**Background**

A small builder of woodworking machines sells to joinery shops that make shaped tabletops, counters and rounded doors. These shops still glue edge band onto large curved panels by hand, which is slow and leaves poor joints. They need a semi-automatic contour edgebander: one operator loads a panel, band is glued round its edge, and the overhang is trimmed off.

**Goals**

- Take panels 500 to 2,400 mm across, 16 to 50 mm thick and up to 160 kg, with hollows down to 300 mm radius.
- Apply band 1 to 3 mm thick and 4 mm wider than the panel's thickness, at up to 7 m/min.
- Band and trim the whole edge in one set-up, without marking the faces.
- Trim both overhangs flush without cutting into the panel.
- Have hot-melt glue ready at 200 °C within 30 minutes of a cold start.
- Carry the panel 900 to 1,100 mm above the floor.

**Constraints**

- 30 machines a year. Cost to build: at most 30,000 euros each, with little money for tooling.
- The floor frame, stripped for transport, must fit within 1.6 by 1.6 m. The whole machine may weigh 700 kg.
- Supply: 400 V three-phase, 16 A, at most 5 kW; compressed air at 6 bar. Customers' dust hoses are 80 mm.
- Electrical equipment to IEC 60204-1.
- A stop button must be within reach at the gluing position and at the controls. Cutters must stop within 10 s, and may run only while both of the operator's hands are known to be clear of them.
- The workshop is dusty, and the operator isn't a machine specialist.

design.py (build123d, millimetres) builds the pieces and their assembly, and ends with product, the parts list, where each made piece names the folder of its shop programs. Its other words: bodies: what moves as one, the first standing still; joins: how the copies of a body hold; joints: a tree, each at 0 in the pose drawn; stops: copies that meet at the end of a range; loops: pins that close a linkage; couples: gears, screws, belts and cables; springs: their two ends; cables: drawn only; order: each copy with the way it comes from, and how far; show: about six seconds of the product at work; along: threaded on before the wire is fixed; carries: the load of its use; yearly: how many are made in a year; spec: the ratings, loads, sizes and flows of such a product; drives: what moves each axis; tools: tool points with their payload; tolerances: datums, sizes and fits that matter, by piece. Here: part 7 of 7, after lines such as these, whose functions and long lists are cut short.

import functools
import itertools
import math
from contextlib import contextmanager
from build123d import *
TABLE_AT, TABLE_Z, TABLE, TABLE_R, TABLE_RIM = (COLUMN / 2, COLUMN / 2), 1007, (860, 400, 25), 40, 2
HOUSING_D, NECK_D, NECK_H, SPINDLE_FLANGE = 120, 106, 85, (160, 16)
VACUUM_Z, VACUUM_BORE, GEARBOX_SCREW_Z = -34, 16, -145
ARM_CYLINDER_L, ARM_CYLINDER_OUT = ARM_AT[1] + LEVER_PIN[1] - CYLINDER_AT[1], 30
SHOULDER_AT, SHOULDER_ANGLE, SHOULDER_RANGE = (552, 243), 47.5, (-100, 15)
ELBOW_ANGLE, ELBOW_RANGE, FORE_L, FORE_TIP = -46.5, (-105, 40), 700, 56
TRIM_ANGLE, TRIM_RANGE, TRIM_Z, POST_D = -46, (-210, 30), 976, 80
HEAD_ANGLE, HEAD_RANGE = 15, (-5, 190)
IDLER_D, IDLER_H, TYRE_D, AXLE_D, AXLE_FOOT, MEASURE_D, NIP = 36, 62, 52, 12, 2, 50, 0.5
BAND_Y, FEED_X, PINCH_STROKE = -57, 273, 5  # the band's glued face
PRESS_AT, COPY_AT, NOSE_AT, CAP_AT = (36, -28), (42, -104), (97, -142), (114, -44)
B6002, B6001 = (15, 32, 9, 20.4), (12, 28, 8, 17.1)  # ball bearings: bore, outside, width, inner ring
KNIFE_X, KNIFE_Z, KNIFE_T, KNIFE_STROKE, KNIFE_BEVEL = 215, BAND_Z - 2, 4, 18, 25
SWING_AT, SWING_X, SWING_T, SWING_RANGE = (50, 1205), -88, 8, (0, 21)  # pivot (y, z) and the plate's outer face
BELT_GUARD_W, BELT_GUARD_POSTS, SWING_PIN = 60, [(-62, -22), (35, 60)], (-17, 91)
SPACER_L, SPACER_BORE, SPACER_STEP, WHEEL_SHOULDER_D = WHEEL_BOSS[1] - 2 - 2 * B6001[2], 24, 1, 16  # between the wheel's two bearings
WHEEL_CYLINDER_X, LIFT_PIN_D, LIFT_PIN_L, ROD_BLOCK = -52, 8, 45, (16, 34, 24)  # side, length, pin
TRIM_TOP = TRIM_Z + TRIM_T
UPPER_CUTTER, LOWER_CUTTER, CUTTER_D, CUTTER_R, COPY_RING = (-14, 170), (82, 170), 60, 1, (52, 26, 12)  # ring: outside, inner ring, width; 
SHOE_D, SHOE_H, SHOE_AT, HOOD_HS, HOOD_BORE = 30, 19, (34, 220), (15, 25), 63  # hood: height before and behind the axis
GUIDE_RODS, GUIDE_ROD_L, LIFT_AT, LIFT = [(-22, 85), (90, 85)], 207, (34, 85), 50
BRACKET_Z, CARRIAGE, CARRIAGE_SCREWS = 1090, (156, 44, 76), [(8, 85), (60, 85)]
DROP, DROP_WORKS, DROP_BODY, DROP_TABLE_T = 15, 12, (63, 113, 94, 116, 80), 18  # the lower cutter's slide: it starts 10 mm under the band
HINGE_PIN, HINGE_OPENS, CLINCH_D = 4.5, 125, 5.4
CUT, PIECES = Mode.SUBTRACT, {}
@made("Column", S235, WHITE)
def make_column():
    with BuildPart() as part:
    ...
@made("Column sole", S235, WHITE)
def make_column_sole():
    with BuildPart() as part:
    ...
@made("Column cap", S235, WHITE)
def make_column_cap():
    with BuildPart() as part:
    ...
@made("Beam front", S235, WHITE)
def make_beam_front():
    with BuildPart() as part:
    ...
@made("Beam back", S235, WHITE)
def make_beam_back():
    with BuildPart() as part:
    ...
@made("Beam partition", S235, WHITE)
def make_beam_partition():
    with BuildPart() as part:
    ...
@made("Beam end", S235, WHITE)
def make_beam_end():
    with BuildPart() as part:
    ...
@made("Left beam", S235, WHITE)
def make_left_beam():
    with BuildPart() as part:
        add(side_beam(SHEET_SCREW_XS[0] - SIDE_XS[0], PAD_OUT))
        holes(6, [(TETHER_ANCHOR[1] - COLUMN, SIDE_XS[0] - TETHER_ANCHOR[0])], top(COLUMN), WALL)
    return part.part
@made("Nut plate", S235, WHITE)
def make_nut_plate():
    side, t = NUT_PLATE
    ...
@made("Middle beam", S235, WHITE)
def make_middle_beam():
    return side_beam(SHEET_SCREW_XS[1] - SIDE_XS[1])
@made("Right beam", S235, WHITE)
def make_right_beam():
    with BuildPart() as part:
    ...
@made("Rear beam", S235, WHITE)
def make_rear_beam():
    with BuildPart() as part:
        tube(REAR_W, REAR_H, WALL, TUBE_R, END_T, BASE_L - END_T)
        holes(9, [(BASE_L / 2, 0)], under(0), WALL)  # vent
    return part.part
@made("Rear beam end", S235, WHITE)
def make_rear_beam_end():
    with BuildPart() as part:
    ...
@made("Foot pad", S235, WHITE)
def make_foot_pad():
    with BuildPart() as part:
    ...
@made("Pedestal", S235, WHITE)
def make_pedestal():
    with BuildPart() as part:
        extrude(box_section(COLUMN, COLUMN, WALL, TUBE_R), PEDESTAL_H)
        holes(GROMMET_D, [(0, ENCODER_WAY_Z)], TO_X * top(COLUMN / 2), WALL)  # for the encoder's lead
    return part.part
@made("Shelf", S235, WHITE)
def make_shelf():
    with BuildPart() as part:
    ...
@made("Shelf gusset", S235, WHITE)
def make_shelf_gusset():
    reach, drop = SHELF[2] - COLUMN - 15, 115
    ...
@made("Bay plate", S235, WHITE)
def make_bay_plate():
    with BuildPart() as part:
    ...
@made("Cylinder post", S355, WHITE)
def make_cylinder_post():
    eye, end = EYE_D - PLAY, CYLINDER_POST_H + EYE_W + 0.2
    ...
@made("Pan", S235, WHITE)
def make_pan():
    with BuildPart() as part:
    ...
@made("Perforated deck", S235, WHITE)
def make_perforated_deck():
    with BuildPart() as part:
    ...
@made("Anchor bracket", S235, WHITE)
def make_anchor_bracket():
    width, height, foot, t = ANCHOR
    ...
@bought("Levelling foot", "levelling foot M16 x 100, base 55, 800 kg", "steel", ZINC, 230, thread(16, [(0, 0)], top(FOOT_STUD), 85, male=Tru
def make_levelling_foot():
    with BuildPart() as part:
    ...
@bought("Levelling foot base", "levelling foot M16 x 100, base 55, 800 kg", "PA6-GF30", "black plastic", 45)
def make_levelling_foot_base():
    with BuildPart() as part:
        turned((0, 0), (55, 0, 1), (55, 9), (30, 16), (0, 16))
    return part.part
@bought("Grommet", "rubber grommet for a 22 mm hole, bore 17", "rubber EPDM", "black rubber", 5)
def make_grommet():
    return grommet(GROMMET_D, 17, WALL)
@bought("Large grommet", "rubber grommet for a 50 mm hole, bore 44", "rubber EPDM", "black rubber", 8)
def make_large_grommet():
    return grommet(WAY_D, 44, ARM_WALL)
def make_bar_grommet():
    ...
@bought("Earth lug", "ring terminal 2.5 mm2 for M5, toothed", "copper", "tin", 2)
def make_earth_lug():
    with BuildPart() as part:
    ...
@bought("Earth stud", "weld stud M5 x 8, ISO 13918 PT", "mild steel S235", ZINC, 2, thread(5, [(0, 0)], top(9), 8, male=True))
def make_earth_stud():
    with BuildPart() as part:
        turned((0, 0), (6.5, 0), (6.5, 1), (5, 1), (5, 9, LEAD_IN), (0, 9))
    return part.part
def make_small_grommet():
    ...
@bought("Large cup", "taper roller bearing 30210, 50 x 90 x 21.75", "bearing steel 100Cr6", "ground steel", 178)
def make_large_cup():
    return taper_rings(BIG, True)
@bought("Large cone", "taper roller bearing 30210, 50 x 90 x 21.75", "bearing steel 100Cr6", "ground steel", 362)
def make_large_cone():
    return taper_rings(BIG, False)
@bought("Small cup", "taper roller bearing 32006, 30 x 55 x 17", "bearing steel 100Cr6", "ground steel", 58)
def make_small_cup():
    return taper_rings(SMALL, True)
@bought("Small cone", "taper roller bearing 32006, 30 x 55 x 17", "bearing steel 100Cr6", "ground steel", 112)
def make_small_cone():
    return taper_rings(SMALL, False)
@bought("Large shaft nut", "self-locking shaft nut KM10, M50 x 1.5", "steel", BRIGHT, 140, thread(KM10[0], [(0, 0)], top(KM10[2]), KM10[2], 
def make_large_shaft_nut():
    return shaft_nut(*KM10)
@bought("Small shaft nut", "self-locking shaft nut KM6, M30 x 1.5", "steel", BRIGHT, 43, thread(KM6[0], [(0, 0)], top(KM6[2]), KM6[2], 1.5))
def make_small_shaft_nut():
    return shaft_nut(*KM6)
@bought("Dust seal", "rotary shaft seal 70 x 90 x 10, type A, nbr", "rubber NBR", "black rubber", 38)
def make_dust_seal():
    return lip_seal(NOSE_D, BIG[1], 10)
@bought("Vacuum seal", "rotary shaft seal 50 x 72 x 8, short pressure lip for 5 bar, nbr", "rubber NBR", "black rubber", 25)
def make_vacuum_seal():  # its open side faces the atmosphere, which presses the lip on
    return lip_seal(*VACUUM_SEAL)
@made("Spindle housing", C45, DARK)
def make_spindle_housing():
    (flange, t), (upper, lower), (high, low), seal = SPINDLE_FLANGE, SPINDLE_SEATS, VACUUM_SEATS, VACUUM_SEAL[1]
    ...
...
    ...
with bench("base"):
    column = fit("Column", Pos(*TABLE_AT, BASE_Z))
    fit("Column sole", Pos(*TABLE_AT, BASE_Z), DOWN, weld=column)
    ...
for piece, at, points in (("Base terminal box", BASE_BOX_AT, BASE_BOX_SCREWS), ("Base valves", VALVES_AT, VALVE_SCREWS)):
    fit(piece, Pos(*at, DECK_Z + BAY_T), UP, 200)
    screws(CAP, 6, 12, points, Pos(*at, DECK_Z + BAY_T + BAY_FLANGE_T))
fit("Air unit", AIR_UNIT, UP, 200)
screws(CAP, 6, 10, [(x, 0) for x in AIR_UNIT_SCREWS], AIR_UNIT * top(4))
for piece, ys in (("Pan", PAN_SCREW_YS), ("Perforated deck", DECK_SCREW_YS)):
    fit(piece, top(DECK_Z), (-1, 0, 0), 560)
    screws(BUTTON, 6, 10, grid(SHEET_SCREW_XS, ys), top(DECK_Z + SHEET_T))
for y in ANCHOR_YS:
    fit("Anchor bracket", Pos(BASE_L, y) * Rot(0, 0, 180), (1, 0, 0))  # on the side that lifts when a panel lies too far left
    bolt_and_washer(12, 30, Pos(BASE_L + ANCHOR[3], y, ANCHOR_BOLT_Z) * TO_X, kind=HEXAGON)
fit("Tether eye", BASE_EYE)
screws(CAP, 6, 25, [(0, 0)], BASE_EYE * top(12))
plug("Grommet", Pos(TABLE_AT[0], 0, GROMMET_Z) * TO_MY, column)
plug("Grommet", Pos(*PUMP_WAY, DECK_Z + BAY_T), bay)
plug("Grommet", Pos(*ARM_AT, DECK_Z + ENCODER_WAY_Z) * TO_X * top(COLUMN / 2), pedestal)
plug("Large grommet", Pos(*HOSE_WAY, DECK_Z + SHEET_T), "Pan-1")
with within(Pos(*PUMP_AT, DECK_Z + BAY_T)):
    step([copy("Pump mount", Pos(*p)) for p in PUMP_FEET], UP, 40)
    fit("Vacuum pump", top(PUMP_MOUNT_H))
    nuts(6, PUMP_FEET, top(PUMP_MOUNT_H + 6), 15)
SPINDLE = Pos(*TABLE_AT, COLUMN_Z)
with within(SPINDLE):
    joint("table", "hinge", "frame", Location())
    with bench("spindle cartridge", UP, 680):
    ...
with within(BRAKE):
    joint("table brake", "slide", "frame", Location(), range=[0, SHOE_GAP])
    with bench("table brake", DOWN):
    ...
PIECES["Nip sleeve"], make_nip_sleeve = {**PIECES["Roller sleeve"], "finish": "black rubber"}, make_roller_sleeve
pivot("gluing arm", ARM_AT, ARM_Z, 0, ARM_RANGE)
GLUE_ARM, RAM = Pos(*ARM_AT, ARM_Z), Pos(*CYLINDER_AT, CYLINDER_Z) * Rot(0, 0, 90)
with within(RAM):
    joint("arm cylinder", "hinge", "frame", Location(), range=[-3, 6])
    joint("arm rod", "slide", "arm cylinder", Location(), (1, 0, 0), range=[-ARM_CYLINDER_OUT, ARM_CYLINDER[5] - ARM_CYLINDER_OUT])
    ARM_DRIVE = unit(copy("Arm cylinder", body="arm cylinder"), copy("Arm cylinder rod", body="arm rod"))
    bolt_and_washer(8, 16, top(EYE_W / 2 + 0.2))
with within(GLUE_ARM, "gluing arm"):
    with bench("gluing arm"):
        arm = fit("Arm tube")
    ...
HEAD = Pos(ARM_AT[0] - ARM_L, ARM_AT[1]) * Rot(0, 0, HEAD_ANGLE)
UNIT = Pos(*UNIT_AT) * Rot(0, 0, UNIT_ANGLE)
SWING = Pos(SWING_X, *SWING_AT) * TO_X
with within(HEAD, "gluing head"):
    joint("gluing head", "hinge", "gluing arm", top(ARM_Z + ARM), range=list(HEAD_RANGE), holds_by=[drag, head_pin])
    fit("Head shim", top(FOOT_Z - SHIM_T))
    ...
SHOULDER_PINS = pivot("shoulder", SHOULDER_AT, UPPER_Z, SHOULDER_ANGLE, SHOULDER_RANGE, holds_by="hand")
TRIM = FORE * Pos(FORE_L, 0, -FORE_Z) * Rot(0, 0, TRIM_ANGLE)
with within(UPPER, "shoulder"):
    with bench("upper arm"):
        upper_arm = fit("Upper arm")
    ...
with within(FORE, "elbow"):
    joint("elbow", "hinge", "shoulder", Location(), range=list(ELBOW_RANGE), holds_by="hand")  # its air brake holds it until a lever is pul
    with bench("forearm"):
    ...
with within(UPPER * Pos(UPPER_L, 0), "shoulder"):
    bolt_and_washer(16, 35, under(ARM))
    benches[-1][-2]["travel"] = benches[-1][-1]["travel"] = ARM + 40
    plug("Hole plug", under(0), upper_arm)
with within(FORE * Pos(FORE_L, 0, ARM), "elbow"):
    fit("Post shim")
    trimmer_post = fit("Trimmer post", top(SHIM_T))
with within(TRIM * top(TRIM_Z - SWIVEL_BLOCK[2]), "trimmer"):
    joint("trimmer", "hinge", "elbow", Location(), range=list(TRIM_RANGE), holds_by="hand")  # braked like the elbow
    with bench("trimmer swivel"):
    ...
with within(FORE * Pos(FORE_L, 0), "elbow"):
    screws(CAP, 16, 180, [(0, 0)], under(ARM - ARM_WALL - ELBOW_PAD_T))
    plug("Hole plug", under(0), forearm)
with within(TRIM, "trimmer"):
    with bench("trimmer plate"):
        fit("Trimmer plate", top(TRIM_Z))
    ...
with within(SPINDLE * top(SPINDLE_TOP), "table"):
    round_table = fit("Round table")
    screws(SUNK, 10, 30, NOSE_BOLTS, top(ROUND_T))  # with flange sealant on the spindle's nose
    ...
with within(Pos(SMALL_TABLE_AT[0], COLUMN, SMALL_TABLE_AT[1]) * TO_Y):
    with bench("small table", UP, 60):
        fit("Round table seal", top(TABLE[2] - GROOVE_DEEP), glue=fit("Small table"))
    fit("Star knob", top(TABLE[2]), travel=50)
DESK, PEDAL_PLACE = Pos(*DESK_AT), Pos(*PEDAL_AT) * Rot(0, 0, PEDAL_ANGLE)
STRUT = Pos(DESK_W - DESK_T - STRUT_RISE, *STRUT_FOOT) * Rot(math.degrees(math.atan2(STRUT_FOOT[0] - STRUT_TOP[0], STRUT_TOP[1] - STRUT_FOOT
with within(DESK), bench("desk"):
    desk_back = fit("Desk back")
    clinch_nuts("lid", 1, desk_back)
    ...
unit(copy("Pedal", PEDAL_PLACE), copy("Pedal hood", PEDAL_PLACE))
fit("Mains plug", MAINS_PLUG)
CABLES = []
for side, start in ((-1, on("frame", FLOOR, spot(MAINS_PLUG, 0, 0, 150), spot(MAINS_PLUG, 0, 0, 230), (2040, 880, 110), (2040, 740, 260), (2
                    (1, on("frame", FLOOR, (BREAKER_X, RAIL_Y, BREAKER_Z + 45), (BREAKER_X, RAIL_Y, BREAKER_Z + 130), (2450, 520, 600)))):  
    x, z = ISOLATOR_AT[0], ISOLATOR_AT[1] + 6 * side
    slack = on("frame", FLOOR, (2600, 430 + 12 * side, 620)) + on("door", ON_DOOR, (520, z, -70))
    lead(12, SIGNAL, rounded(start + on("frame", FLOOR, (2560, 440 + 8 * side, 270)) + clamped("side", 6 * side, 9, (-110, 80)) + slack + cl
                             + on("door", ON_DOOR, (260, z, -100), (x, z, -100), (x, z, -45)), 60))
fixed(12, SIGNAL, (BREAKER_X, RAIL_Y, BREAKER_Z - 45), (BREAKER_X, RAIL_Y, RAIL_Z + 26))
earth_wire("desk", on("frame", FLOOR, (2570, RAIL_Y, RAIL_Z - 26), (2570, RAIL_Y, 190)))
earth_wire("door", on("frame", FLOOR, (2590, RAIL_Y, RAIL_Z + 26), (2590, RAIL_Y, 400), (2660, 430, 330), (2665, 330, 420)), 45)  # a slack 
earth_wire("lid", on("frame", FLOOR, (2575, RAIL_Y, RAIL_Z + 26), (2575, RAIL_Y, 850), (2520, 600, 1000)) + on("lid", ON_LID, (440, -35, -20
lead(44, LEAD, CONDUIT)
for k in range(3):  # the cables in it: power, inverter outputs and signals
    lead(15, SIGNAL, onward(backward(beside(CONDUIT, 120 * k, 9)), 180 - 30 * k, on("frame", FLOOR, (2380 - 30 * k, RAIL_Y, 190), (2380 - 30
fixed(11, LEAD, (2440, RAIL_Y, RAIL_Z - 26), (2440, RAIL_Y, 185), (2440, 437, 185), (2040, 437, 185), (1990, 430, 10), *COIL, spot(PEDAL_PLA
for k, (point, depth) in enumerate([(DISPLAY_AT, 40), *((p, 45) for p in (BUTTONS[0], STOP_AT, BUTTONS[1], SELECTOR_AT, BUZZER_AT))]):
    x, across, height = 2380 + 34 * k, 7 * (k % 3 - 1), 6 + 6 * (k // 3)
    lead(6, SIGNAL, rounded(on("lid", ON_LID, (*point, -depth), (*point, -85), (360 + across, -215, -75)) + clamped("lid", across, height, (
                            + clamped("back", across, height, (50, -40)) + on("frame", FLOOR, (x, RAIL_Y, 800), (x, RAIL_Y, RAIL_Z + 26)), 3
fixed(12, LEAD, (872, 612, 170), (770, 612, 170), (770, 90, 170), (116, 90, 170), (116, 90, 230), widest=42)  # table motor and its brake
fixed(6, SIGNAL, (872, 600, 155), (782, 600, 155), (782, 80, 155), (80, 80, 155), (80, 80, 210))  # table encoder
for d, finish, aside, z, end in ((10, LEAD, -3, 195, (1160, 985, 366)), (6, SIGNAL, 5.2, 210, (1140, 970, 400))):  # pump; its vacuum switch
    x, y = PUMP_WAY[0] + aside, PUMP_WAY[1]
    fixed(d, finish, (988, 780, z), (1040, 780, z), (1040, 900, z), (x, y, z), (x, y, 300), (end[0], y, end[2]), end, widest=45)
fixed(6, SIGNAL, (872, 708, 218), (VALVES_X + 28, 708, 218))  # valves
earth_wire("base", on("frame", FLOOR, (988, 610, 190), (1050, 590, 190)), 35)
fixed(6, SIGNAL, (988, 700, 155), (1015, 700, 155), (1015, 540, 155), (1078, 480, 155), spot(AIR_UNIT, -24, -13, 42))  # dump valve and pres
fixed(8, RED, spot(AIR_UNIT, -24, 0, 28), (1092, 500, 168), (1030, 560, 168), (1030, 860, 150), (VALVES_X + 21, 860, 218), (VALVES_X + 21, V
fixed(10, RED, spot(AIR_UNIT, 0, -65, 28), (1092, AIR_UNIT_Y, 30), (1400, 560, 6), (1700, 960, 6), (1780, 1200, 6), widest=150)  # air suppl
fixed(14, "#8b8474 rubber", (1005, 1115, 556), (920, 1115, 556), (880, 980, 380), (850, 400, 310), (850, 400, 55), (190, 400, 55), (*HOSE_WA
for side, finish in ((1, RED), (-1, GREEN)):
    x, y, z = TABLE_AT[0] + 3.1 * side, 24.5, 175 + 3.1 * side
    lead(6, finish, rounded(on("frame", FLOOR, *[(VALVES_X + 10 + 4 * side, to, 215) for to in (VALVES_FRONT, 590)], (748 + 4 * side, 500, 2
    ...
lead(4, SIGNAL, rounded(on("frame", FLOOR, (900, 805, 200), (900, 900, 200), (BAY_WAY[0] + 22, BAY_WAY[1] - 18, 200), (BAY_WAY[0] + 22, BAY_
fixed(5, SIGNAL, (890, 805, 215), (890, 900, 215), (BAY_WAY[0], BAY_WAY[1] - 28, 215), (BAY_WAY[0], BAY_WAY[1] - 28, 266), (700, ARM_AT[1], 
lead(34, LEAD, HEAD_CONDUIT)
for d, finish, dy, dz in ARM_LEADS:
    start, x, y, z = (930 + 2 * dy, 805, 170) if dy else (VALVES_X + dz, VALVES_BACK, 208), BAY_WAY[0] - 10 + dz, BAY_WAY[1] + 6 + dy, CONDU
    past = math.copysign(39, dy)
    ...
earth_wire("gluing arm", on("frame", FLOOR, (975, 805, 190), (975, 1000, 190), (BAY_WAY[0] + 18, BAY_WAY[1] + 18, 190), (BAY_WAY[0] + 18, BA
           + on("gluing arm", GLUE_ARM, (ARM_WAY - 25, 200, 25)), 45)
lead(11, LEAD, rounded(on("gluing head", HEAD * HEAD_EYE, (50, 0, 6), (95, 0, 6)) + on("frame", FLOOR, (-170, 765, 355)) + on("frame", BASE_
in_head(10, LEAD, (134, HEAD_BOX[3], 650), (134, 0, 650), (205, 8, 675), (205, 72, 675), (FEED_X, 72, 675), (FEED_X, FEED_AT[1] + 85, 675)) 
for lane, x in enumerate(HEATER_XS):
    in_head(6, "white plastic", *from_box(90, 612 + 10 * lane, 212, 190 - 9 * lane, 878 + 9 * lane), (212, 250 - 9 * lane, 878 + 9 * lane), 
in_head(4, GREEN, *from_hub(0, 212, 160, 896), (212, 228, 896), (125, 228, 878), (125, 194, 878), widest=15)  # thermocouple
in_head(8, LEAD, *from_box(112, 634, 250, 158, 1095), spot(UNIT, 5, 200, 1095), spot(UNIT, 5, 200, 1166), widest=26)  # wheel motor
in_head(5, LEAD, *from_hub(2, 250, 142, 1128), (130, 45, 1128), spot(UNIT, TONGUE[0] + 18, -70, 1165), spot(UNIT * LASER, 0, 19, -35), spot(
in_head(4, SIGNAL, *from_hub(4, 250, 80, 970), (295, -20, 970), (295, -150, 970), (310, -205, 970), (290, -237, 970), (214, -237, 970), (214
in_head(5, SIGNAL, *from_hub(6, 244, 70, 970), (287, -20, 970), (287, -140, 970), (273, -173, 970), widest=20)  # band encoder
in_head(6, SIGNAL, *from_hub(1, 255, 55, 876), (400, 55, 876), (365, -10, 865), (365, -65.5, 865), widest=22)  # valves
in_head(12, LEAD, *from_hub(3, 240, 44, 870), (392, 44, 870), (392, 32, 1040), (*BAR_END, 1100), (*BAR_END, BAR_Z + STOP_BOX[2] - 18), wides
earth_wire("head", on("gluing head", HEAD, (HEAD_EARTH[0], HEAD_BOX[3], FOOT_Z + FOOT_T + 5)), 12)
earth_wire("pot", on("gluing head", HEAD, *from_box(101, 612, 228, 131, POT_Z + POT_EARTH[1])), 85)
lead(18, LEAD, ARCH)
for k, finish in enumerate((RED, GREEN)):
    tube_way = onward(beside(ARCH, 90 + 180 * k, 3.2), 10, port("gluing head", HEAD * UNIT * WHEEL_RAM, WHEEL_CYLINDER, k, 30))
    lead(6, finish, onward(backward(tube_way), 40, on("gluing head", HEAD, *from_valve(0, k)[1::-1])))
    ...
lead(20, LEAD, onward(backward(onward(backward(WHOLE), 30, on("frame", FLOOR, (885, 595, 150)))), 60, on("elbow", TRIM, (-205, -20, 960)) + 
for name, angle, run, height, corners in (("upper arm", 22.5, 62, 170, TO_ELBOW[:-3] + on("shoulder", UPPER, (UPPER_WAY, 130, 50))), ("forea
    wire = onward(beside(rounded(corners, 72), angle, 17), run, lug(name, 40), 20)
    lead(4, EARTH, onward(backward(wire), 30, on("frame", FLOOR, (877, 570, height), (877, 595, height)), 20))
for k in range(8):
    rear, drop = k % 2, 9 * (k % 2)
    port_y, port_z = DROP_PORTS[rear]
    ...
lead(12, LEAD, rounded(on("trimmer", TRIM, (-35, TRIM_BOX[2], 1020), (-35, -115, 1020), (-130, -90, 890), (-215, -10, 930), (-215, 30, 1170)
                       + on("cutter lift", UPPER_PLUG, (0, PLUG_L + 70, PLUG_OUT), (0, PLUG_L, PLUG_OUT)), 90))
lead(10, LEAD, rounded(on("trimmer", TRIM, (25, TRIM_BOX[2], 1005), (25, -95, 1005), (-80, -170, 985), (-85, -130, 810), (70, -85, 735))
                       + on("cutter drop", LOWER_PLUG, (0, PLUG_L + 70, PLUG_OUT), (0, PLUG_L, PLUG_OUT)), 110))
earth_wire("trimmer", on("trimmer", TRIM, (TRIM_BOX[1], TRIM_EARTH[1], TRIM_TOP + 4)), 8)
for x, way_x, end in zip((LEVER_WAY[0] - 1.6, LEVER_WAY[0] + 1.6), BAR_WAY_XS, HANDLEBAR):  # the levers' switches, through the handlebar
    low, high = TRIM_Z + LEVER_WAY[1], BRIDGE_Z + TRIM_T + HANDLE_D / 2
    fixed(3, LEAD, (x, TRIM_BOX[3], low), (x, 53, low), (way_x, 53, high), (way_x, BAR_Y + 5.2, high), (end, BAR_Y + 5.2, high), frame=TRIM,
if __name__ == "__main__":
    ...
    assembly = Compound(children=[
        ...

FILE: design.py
        *[place * make_laser_bracket() for place in PLACES["Laser bracket"]],  # Laser bracket
        *[place * make_joint_laser() for place in PLACES["Joint laser"]],  # Joint laser
        *[place * make_screw(CAP, 4, 25) for place in PLACES["Cap screw M4x25"]],  # Cap screw M4x25
        *[place * make_drum_spindle() for place in PLACES["Drum spindle"]],  # Drum spindle
        *[place * make_unit_post() for place in PLACES["Unit post"]],  # Unit post
        *[place * make_wheel_gearmotor() for place in PLACES["Wheel gearmotor"]],  # Wheel gearmotor
        *[place * make_wheel_gearmotor_shaft() for place in PLACES["Wheel gearmotor shaft"]],  # Wheel gearmotor shaft
        *[place * make_swing_plate() for place in PLACES["Swing plate"]],  # Swing plate
        *[place * make_wheel_shroud() for place in PLACES["Wheel shroud"]],  # Wheel shroud
        *[place * make_swing_hub() for place in PLACES["Swing hub"]],  # Swing hub
        *[place * make_screw(SUNK, 4, 16) for place in PLACES["Countersunk screw M4x16"]],  # Countersunk screw M4x16
        *[place * make_wheel_boss() for place in PLACES["Wheel boss"]],  # Wheel boss
        *[place * make_ball_ring(B6001, True) for place in PLACES["Outer ring 6001"]],  # Outer ring 6001
        *[place * make_ball_ring(B6001, False) for place in PLACES["Inner ring 6001"]],  # Inner ring 6001
        *[place * make_bearing_spacer() for place in PLACES["Bearing spacer"]],  # Bearing spacer
        *[place * make_inner_spacer() for place in PLACES["Inner spacer"]],  # Inner spacer
        *[place * make_traction_wheel() for place in PLACES["Traction wheel"]],  # Traction wheel
        *[place * make_wheel_tyre() for place in PLACES["Wheel tyre"]],  # Wheel tyre
        *[place * make_small_key() for place in PLACES["Small key"]],  # Small key
        *[place * make_wheel_pulley() for place in PLACES["Wheel pulley"]],  # Wheel pulley
        *[place * make_screw(SET, 4, 10) for place in PLACES["Set screw M4x10"]],  # Set screw M4x10
        *[place * make_circlip() for place in PLACES["Circlip"]],  # Circlip
        *[place * make_motor_pulley() for place in PLACES["Motor pulley"]],  # Motor pulley
        *[place * make_screw(SET, 4, 6) for place in PLACES["Set screw M4x6"]],  # Set screw M4x6
        *[place * make_wheel_belt() for place in PLACES["Wheel belt"]],  # Wheel belt
        *[place * make_guard_spacer() for place in PLACES["Guard spacer"]],  # Guard spacer
        *[place * make_belt_guard() for place in PLACES["Belt guard"]],  # Belt guard
        *[place * make_belt_guard_rim() for place in PLACES["Belt guard rim"]],  # Belt guard rim
        *[place * make_belt_guard_top() for place in PLACES["Belt guard top"]],  # Belt guard top
        *[place * make_upper_drum() for place in PLACES["Upper drum"]],  # Upper drum
        *[place * make_drum_screw() for place in PLACES["Drum screw"]],  # Drum screw
        *[place * make_edge_roller() for place in PLACES["Edge roller"]],  # Edge roller
        *[place * make_lower_drum() for place in PLACES["Lower drum"]],  # Lower drum
        *[place * make_screw(CAP, 8, 30) for place in PLACES["Cap screw M8x30"]],  # Cap screw M8x30
        *[place * make_prop_rod() for place in PLACES["Prop rod"]],  # Prop rod
        *[place * make_nut(10) for place in PLACES["Nut M10"]],  # Nut M10
        *[place * make_top_bar() for place in PLACES["Top bar"]],  # Top bar
        *[place * make_screw(CAP, 6, 20) for place in PLACES["Cap screw M6x20"]],  # Cap screw M6x20
        *[place * make_wheel_cylinder() for place in PLACES["Wheel cylinder"]],  # Wheel cylinder
        *[place * make_wheel_cylinder_rod() for place in PLACES["Wheel cylinder rod"]],  # Wheel cylinder rod
        *[place * make_wheel_cylinder_cover() for place in PLACES["Wheel cylinder cover"]],  # Wheel cylinder cover
        *[place * make_cylinder_foot() for place in PLACES["Cylinder foot"]],  # Cylinder foot
        *[place * make_rod_block() for place in PLACES["Rod block"]],  # Rod block
        *[place * make_dowel(8, 45) for place in PLACES["Dowel 8x45"]],  # Dowel 8x45
        *[place * make_stop_station() for place in PLACES["Stop station"]],  # Stop station
        *[place * make_stop_station_collar() for place in PLACES["Stop station collar"]],  # Stop station collar
        *[place * make_stop_station_button() for place in PLACES["Stop station button"]],  # Stop station button
        *[place * make_start_button() for place in PLACES["Start button"]],  # Start button
        *[place * make_screw(CAP, 5, 16) for place in PLACES["Cap screw M5x16"]],  # Cap screw M5x16
        *[place * make_drive_plate() for place in PLACES["Drive plate"]],  # Drive plate
        *[place * make_lower_post() for place in PLACES["Lower post"]],  # Lower post
        *[place * make_feed_gearmotor() for place in PLACES["Feed gearmotor"]],  # Feed gearmotor
        *[place * make_feed_gearmotor_output() for place in PLACES["Feed gearmotor output"]],  # Feed gearmotor output
        *[place * make_screw(BUTTON, 6, 25) for place in PLACES["Button screw M6x25"]],  # Button screw M6x25
        *[place * make_screw(CAP, 4, 20) for place in PLACES["Cap screw M4x20"]],  # Cap screw M4x20
        *[place * make_nut(4) for place in PLACES["Nut M4"]],  # Nut M4
        *[place * make_head_foot() for place in PLACES["Head foot"]],  # Head foot
        *[place * make_head_terminal_box() for place in PLACES["Head terminal box"]],  # Head terminal box
        *[place * make_sensor_hub() for place in PLACES["Sensor hub"]],  # Sensor hub
        *[place * make_screw(CAP, 4, 30) for place in PLACES["Cap screw M4x30"]],  # Cap screw M4x30
        *[place * make_screw(CAP, 16, 35) for place in PLACES["Cap screw M16x35"]],  # Cap screw M16x35
        *[place * make_rear_guard() for place in PLACES["Rear guard"]],  # Rear guard
        *[place * make_head_valves() for place in PLACES["Head valves"]],  # Head valves

        *[place * make_front_guard() for place in PLACES["Front guard"]],  # Front guard
        *[place * make_support_wheel_hub() for place in PLACES["Support wheel hub"]],  # Support wheel hub
        *[place * make_support_wheel() for place in PLACES["Support wheel"]],  # Support wheel
        *[place * make_screw(CAP, 10, 40) for place in PLACES["Cap screw M10x40"]],  # Cap screw M10x40
        *[place * make_dowel(12, 50) for place in PLACES["Dowel 12x50"]],  # Dowel 12x50
        *[place * make_stop_buffer() for place in PLACES["Stop buffer"]],  # Stop buffer
        *[place * make_pivot_end_cap() for place in PLACES["Pivot end cap"]],  # Pivot end cap
        *[place * make_dowel(12, 30) for place in PLACES["Dowel 12x30"]],  # Dowel 12x30
        *[place * make_upper_arm() for place in PLACES["Upper arm"]],  # Upper arm
        *[place * make_shoulder_flange() for place in PLACES["Shoulder flange"]],  # Shoulder flange
        *[place * make_elbow_pad() for place in PLACES["Elbow pad"]],  # Elbow pad
        *[place * make_upper_arm_end() for place in PLACES["Upper arm end"]],  # Upper arm end
        *[place * make_forearm() for place in PLACES["Forearm"]],  # Forearm
        *[place * make_post_pad() for place in PLACES["Post pad"]],  # Post pad
        *[place * make_elbow_stop() for place in PLACES["Elbow stop"]],  # Elbow stop
        *[place * make_swivel_block() for place in PLACES["Swivel block"]],  # Swivel block
        *[place * make_block_shim() for place in PLACES["Block shim"]],  # Block shim
        *[place * make_screw(BUTTON, 6, 16) for place in PLACES["Button screw M6x16"]],  # Button screw M6x16
        *[place * make_brake_sleeve() for place in PLACES["Brake sleeve"]],  # Brake sleeve
        *[place * make_lock_cylinder() for place in PLACES["Lock cylinder"]],  # Lock cylinder
        *[place * make_lock_cylinder_rod() for place in PLACES["Lock cylinder rod"]],  # Lock cylinder rod
        *[place * make_lock_cylinder_cover() for place in PLACES["Lock cylinder cover"]],  # Lock cylinder cover
        *[place * make_lock_shoe() for place in PLACES["Lock shoe"]],  # Lock shoe
        *[place * make_hole_plug() for place in PLACES["Hole plug"]],  # Hole plug
        *[place * make_post_shim() for place in PLACES["Post shim"]],  # Post shim
        *[place * make_trimmer_post() for place in PLACES["Trimmer post"]],  # Trimmer post
        *[place * make_dowel(10, 50) for place in PLACES["Dowel 10x50"]],  # Dowel 10x50
        *[place * make_screw(CAP, 16, 180) for place in PLACES["Cap screw M16x180"]],  # Cap screw M16x180
        *[place * make_trimmer_plate() for place in PLACES["Trimmer plate"]],  # Trimmer plate
        *[place * make_lift_cylinder() for place in PLACES["Lift cylinder"]],  # Lift cylinder
        *[place * make_lift_cylinder_rod() for place in PLACES["Lift cylinder rod"]],  # Lift cylinder rod
        *[place * make_guide_rod() for place in PLACES["Guide rod"]],  # Guide rod
        *[place * make_drop_slide() for place in PLACES["Drop slide"]],  # Drop slide
        *[place * make_drop_slide_table() for place in PLACES["Drop slide table"]],  # Drop slide table
        *[place * make_lower_bracket() for place in PLACES["Lower bracket"]],  # Lower bracket
        *[place * make_cutter_motor() for place in PLACES["Cutter motor"]],  # Cutter motor
        *[place * make_cutter_motor_shaft() for place in PLACES["Cutter motor shaft"]],  # Cutter motor shaft
        *[place * make_cutter_motor_plug() for place in PLACES["Cutter motor plug"]],  # Cutter motor plug
        *[place * make_cutter_hood() for place in PLACES["Cutter hood"]],  # Cutter hood
        *[place * make_screw(SUNK, 5, 40) for place in PLACES["Countersunk screw M5x40"]],  # Countersunk screw M5x40
        *[place * make_screw(SUNK, 5, 50) for place in PLACES["Countersunk screw M5x50"]],  # Countersunk screw M5x50
        *[place * make_cutter() for place in PLACES["Cutter"]],  # Cutter
        *[place * make_copy_ring_hub() for place in PLACES["Copy ring hub"]],  # Copy ring hub
        *[place * make_copy_ring() for place in PLACES["Copy ring"]],  # Copy ring
        *[place * make_lock_nut() for place in PLACES["Lock nut"]],  # Lock nut
        *[place * make_copy_shoe() for place in PLACES["Copy shoe"]],  # Copy shoe
        *[place * make_screw(CAP, 5, 25) for place in PLACES["Cap screw M5x25"]],  # Cap screw M5x25
        *[place * make_lift_spring() for place in PLACES["Lift spring"]],  # Lift spring
        *[place * make_lift_spacer() for place in PLACES["Lift spacer"]],  # Lift spacer
        *[place * make_motor_bracket() for place in PLACES["Motor bracket"]],  # Motor bracket
        *[place * make_carriage() for place in PLACES["Carriage"]],  # Carriage
        *[place * make_ball_bush() for place in PLACES["Ball bush"]],  # Ball bush
        *[place * make_screw(CAP, 8, 90) for place in PLACES["Cap screw M8x90"]],  # Cap screw M8x90
        *[place * make_trimmer_bridge() for place in PLACES["Trimmer bridge"]],  # Trimmer bridge
        *[place * make_lift_stop() for place in PLACES["Lift stop"]],  # Lift stop
        *[place * make_trimmer_cover() for place in PLACES["Trimmer cover"]],  # Trimmer cover
        *[place * make_dust_hood() for place in PLACES["Dust hood"]],  # Dust hood
        *[place * make_dust_hood_back() for place in PLACES["Dust hood back"]],  # Dust hood back
        *[place * make_dust_outlet() for place in PLACES["Dust outlet"]],  # Dust outlet
        *[place * make_small_grommet() for place in PLACES["Small grommet"]],  # Small grommet
        *[place * make_screw(BUTTON, 5, 10) for place in PLACES["Button screw M5x10"]],  # Button screw M5x10
        *[place * make_handlebar() for place in PLACES["Handlebar"]],  # Handlebar
        *[place * make_handlebar_sleeve() for place in PLACES["Handlebar sleeve"]],  # Handlebar sleeve
        *[place * make_bar_grommet() for place in PLACES["Bar grommet"]],  # Bar grommet
        *[place * make_screw(CAP, 6, 35) for place in PLACES["Cap screw M6x35"]],  # Cap screw M6x35
        *[place * make_grip() for place in PLACES["Grip"]],  # Grip
        *[place * make_hand_lever() for place in PLACES["Hand lever"]],  # Hand lever
        *[place * make_trimmer_terminal_box() for place in PLACES["Trimmer terminal box"]],  # Trimmer terminal box
        *[place * make_round_table() for place in PLACES["Round table"]],  # Round table
        *[place * make_round_table_seal() for place in PLACES["Round table seal"]],  # Round table seal
        *[place * make_vacuum_table() for place in PLACES["Vacuum table"]],  # Vacuum table
        *[place * make_screw(CAP, 8, 25) for place in PLACES["Cap screw M8x25"]],  # Cap screw M8x25
        *[place * make_table_seal() for place in PLACES["Table seal"]],  # Table seal
        *[place * make_small_table() for place in PLACES["Small table"]],  # Small table
        *[place * make_star_knob() for place in PLACES["Star knob"]],  # Star knob
        *[place * make_desk_back() for place in PLACES["Desk back"]],  # Desk back
        *[place * make_clinch_nut() for place in PLACES["Clinch nut"]],  # Clinch nut
        *[place * make_cable_clamp() for place in PLACES["Cable clamp"]],  # Cable clamp
        *[place * make_desk_right_side() for place in PLACES["Desk right side"]],  # Desk right side
        *[place * make_desk_left_side() for place in PLACES["Desk left side"]],  # Desk left side
        *[place * make_desk_nose() for place in PLACES["Desk nose"]],  # Desk nose
        *[place * make_lid_catch() for place in PLACES["Lid catch"]],  # Lid catch
        *[place * make_plinth() for place in PLACES["Plinth"]],  # Plinth
        *[place * make_backplate() for place in PLACES["Backplate"]],  # Backplate
        *[place * make_backplate_post() for place in PLACES["Backplate post"]],  # Backplate post
        *[place * make_terminal_rail() for place in PLACES["Terminal rail"]],  # Terminal rail
        *[place * make_main_breaker() for place in PLACES["Main breaker"]],  # Main breaker
        *[place * make_door_post() for place in PLACES["Door post"]],  # Door post
        *[place * make_lid_seal() for place in PLACES["Lid seal"]],  # Lid seal
        *[place * make_large_gland() for place in PLACES["Large gland"]],  # Large gland
        *[place * make_large_gland_nut() for place in PLACES["Large gland nut"]],  # Large gland nut
        *[place * make_small_gland() for place in PLACES["Small gland"]],  # Small gland
        *[place * make_small_gland_nut() for place in PLACES["Small gland nut"]],  # Small gland nut
        *[place * make_desk_lid() for place in PLACES["Desk lid"]],  # Desk lid
        *[place * make_display() for place in PLACES["Display"]],  # Display
        *[place * make_stop_collar() for place in PLACES["Stop collar"]],  # Stop collar
        *[place * make_stop_head() for place in PLACES["Stop head"]],  # Stop head
        *[place * make_push_button() for place in PLACES["Push button"]],  # Push button
        *[place * make_selector() for place in PLACES["Selector"]],  # Selector
        *[place * make_buzzer() for place in PLACES["Buzzer"]],  # Buzzer
        *[place * make_panel_nut() for place in PLACES["Panel nut"]],  # Panel nut
        *[place * make_lid_lock() for place in PLACES["Lid lock"]],  # Lid lock
        *[place * make_lid_lock_core() for place in PLACES["Lid lock core"]],  # Lid lock core
        *[place * make_fixed_leaf() for place in PLACES["Fixed leaf"]],  # Fixed leaf
        *[place * make_moving_leaf() for place in PLACES["Moving leaf"]],  # Moving leaf
        *[place * make_lid_hook() for place in PLACES["Lid hook"]],  # Lid hook
        *[place * make_strut_rod() for place in PLACES["Strut rod"]],  # Strut rod
        *[place * make_strut_tube() for place in PLACES["Strut tube"]],  # Strut tube
        *[place * make_strut_ball() for place in PLACES["Strut ball"]],  # Strut ball
        *[place * make_desk_door() for place in PLACES["Desk door"]],  # Desk door
        *[place * make_door_seal() for place in PLACES["Door seal"]],  # Door seal
        *[place * make_isolator() for place in PLACES["Isolator"]],  # Isolator
        *[place * make_isolator_handle() for place in PLACES["Isolator handle"]],  # Isolator handle
        *[place * make_door_lock() for place in PLACES["Door lock"]],  # Door lock
        *[place * make_door_lock_core() for place in PLACES["Door lock core"]],  # Door lock core
        *[place * make_door_tongue() for place in PLACES["Door tongue"]],  # Door tongue
        *[place * make_pedal() for place in PLACES["Pedal"]],  # Pedal
        *[place * make_pedal_hood() for place in PLACES["Pedal hood"]],  # Pedal hood
        *[place * make_mains_plug() for place in PLACES["Mains plug"]],  # Mains plug
    ])

product = {
    "name": "Contour edgebander",
    "yearly": 30,

    "pieces": PIECES,
    "bodies": BODIES,
    "joins": JOINS,
    "joints": JOINTS,
    "stops": [
        *[{"joint": "gluing head", "at": at, "between": [foot, head_stop]} for at in HEAD_RANGE],
        *[{"joint": "shoulder", "at": at, "between": [SHOULDER_PINS[0], pin]} for at, pin in zip(SHOULDER_RANGE, SHOULDER_PINS[1:])],
        *[{"joint": "elbow", "at": at, "between": [elbow_stop, elbow_pad]} for at in ELBOW_RANGE],
        *[{"joint": "trimmer", "at": at, "between": [trim_dowel, trimmer_post]} for at in TRIM_RANGE],
        *[{"joint": name, "at": HINGE_OPENS, "between": [f"Moving leaf-{n}", f"Fixed leaf-{n}"]} for name, n in (("lid", 1), ("door", 3))],
    ],
    "loops": [
        {"between": ["arm rod", "gluing arm"], "at": spot(RAM, ARM_CYLINDER_L, 0, 0), "axis": UP},
        {"between": ["strut tube", "lid"], "at": spot(DESK * STRUT, 0, 0, STRUT_L), "axis": (1, 0, 0)},
        {"between": ["wheel rod", "wheel lift"], "type": "slot", "at": spot(HEAD * UNIT * SWING, *SWING_PIN, WHEEL_CYLINDER_X - SWING_X), "axis": heading(HEAD * UNIT * SWING, UP),
         "along": UP},
    ],
    "couples": [
        {"follows": "glue roller", "drive": "feed roller", "between": [SPROCKETS["glue roller"], SPROCKETS["feed roller"]], "belt": chain},
        {"follows": "traction wheel", "drive": "wheel motor", "between": [wheel_pulley, motor_pulley], "belt": belt},
    ],
    "springs": [{"copy": name, "from": ["trimmer", spot(TRIM, *p, TRIM_TOP)], "to": ["cutter lift", spot(TRIM, *p, BRACKET_Z)]} for name, p in zip(LIFT_SPRINGS, GUIDE_RODS)],
    "drives": [
        {"joint": "table", "by": TABLE_MOTOR, "rated": 300, "peak": 450, "speed": 27, "brake": True},
        {"joint": "table brake", "by": BRAKE_DRIVE, "rated": 6600, "peak": 7360, "speed": 20},
        {"joint": "gluing arm", "by": ARM_DRIVE, "rated": 190, "peak": 220, "speed": 20},  # its pressure follows both encoders, so that the roller presses with 150 N at any angle, or with 100 N beyond 400 mm on the small table
        {"joint": "feed roller", "by": FEED_MOTOR, "rated": 60, "peak": 90, "speed": 222},  # 7 m/min; its inverter trips at 30 N m
        {"joint": "knife", "by": KNIFE_DRIVE, "rated": 1060, "peak": 1178, "speed": 200},
        {"joint": "pressure slide", "by": PRESS_DRIVE, "rated": 108, "peak": 120, "speed": 100},
        {"joint": "pinch slide", "by": PINCH_DRIVE, "rated": 265, "peak": 295, "speed": 100},
        {"joint": "wheel lift", "by": WHEEL_LIFT, "rated": 20, "peak": 26, "speed": 60},
        {"joint": "wheel motor", "by": WHEEL_MOTOR, "rated": 18, "peak": 27, "speed": 134},
        {"joint": "elbow brake", "by": ELBOW_LOCK, "rated": 1680, "peak": 1870, "speed": 20},
        {"joint": "trimmer brake", "by": TRIM_LOCK, "rated": 1680, "peak": 1870, "speed": 20},
        {"joint": "cutter lift", "by": LIFT_DRIVE, "rated": 370, "peak": 483, "speed": 100},  # copies at 1 bar: 30 N on the panel
        {"joint": "cutter drop", "by": DROP_DRIVE, "rated": 170, "peak": 188, "speed": 100},  # copies at 2 bar: 30 N on the panel
        {"joint": "upper cutter", "by": UPPER_MOTOR, "rated": 0.32, "peak": 0.5, "speed": 90000},
        {"joint": "lower cutter", "by": LOWER_MOTOR, "rated": 0.32, "peak": 0.5, "speed": 90000},
    ],
    "tools": [
        {"on": table, "at": [*TABLE_AT, TABLE_Z], "payload_kg": 160},
        {"on": "Roller stool-1", "at": spot(HEAD, PRESS_AT[0] - TYRE_D / 2, PRESS_AT[1], TABLE_Z), "payload_kg": 0},
        {"on": "Trimmer plate-1", "at": spot(TRIM, SHOE_AT[0], UPPER_CUTTER[1] + COPY_RING[0] / 2, TABLE_Z), "payload_kg": 0},
    ],
    # Supply: 400 V 16 A, three phases, by the plug, the door's isolator and the main breaker to the desk's terminal rail (60 double-deck terminals), and on by the floor
    # conduit (power 7 G 1.5, inverter outputs 12 x 1.5 screened, signals 50 x 0.25) to the base's terminal box (36 double-deck terminals).
    # Air: 6 bar, by its own hose, the filter and the dump valve to the two valve islands.
    #   earth: unswitched, in every power cable from earth bar to earth bar; from there to a lug on desk, door, lid, base, each arm, head, pot and trimmer
    #   table motor 400 V 1.1 A with its brake: inverter 1 and a brake relay, 7 x 1.5 through the beam; its encoder: PLC counter, 8 x 0.25
    #   vacuum pump 400 V 1.5 A: contactor, 4 G 1.5; its vacuum switch and release valve, arm encoder and reed switches: PLC, 4 x 0.25 each
    #   feed motor 400 V 1.1 A, wheel motor 400 V 0.4 A: inverters 2 and 3; two heaters 230 V 3.5 A: a solid-state relay each, one kept off while the cutters run, behind a contactor that the cut-out drops;
    #     9 cores of the arm's power cable, to the head's terminal box
    #   thermocouple with cut-out 4 cores, band encoder 2, band end sensor 1, joint laser 2, head valves (wheel, pinch, pressure roller, knife) 4, stop station 5, 24 V 2:
    #     PLC and safety relay, 0.05 A each; 20 cores of the arm's signal cable, to the sensor hub
    #   two cutter motors 220 V 2.2 A: inverter 4; two lever switches and the button: safety relay and PLC; by the trimming arm's screened cable and the trimmer's terminal box
    #   base valves 24 V 0.05 A each: PLC outputs, for the table brake, arm cylinder, two arm brakes and two cutter slides; pedal, buttons, buzzer, display: 24 V
    #   both stop buttons: two channels to the safety relay, stop category 1: the inverters brake for 2 s, then their contactor and the dump valve drop. Without air the springs lift
    #     the upper cutter, the lower one sinks from the panel, and the check valve keeps the arm brakes on. Letting go of a lever brakes cutters and arm likewise.
    "cables": CABLES,
    "order": ORDER,
    "show": [
        {"move": {"gluing head": 95.8, "wheel lift": SWING_RANGE[1]}, "seconds": 0.8},
        {"move": {"gluing arm": 33.5}, "seconds": 0.8},
        {"move": {"wheel lift": 3, "pinch slide": PINCH_STROKE - 1}, "seconds": 0.2},
        {"move": {"table": 180, "feed roller": 3300, "wheel motor": 1980}, "seconds": 2, "steady": True},
        {"move": {"knife": KNIFE_STROKE, "pinch slide": 0, "wheel lift": SWING_RANGE[1]}, "seconds": 0.3},
        {"move": {"knife": 0, "gluing arm": 0, "shoulder": -70, "elbow": -77.4, "trimmer": -117.1}, "seconds": 1.4},
        {"move": {"cutter lift": 5 - LIFT, "cutter drop": DROP_WORKS}, "seconds": 0.4},
        {"move": {"table": 360, "upper cutter": 3600, "lower cutter": 3600}, "seconds": 1.5, "steady": True},
    ],
    "carries": [{"on": [table], "newtons": 1600}],
    # The two spacers are faced to one length, so that the traction wheel's bearings keep their end play.
    "tolerances": {name: {"datums": [[r, 0, 0]], "features": [{"at": [r, 0, SPACER_L], "place": 0.02}]}
                   for name, r in (("Bearing spacer", SPACER_BORE / 2 + 1), ("Inner spacer", WHEEL_SHOULDER_D / 2 - 1))},
    "spec": {
        "grams": 622000,
        "volts": 400,
        "watts": 5000,
        "hot": {"Heater-1": 200, "Heater-2": 200},
        "flows": [{"of": "air", "bar": 0.8, "in": [*TABLE_AT, TABLE_Z - 6], "out": spot(SPINDLE, 0, HOUSING_D / 2 + 36, VACUUM_Z), "bore": 8}],  # the table's vacuum
    },
}
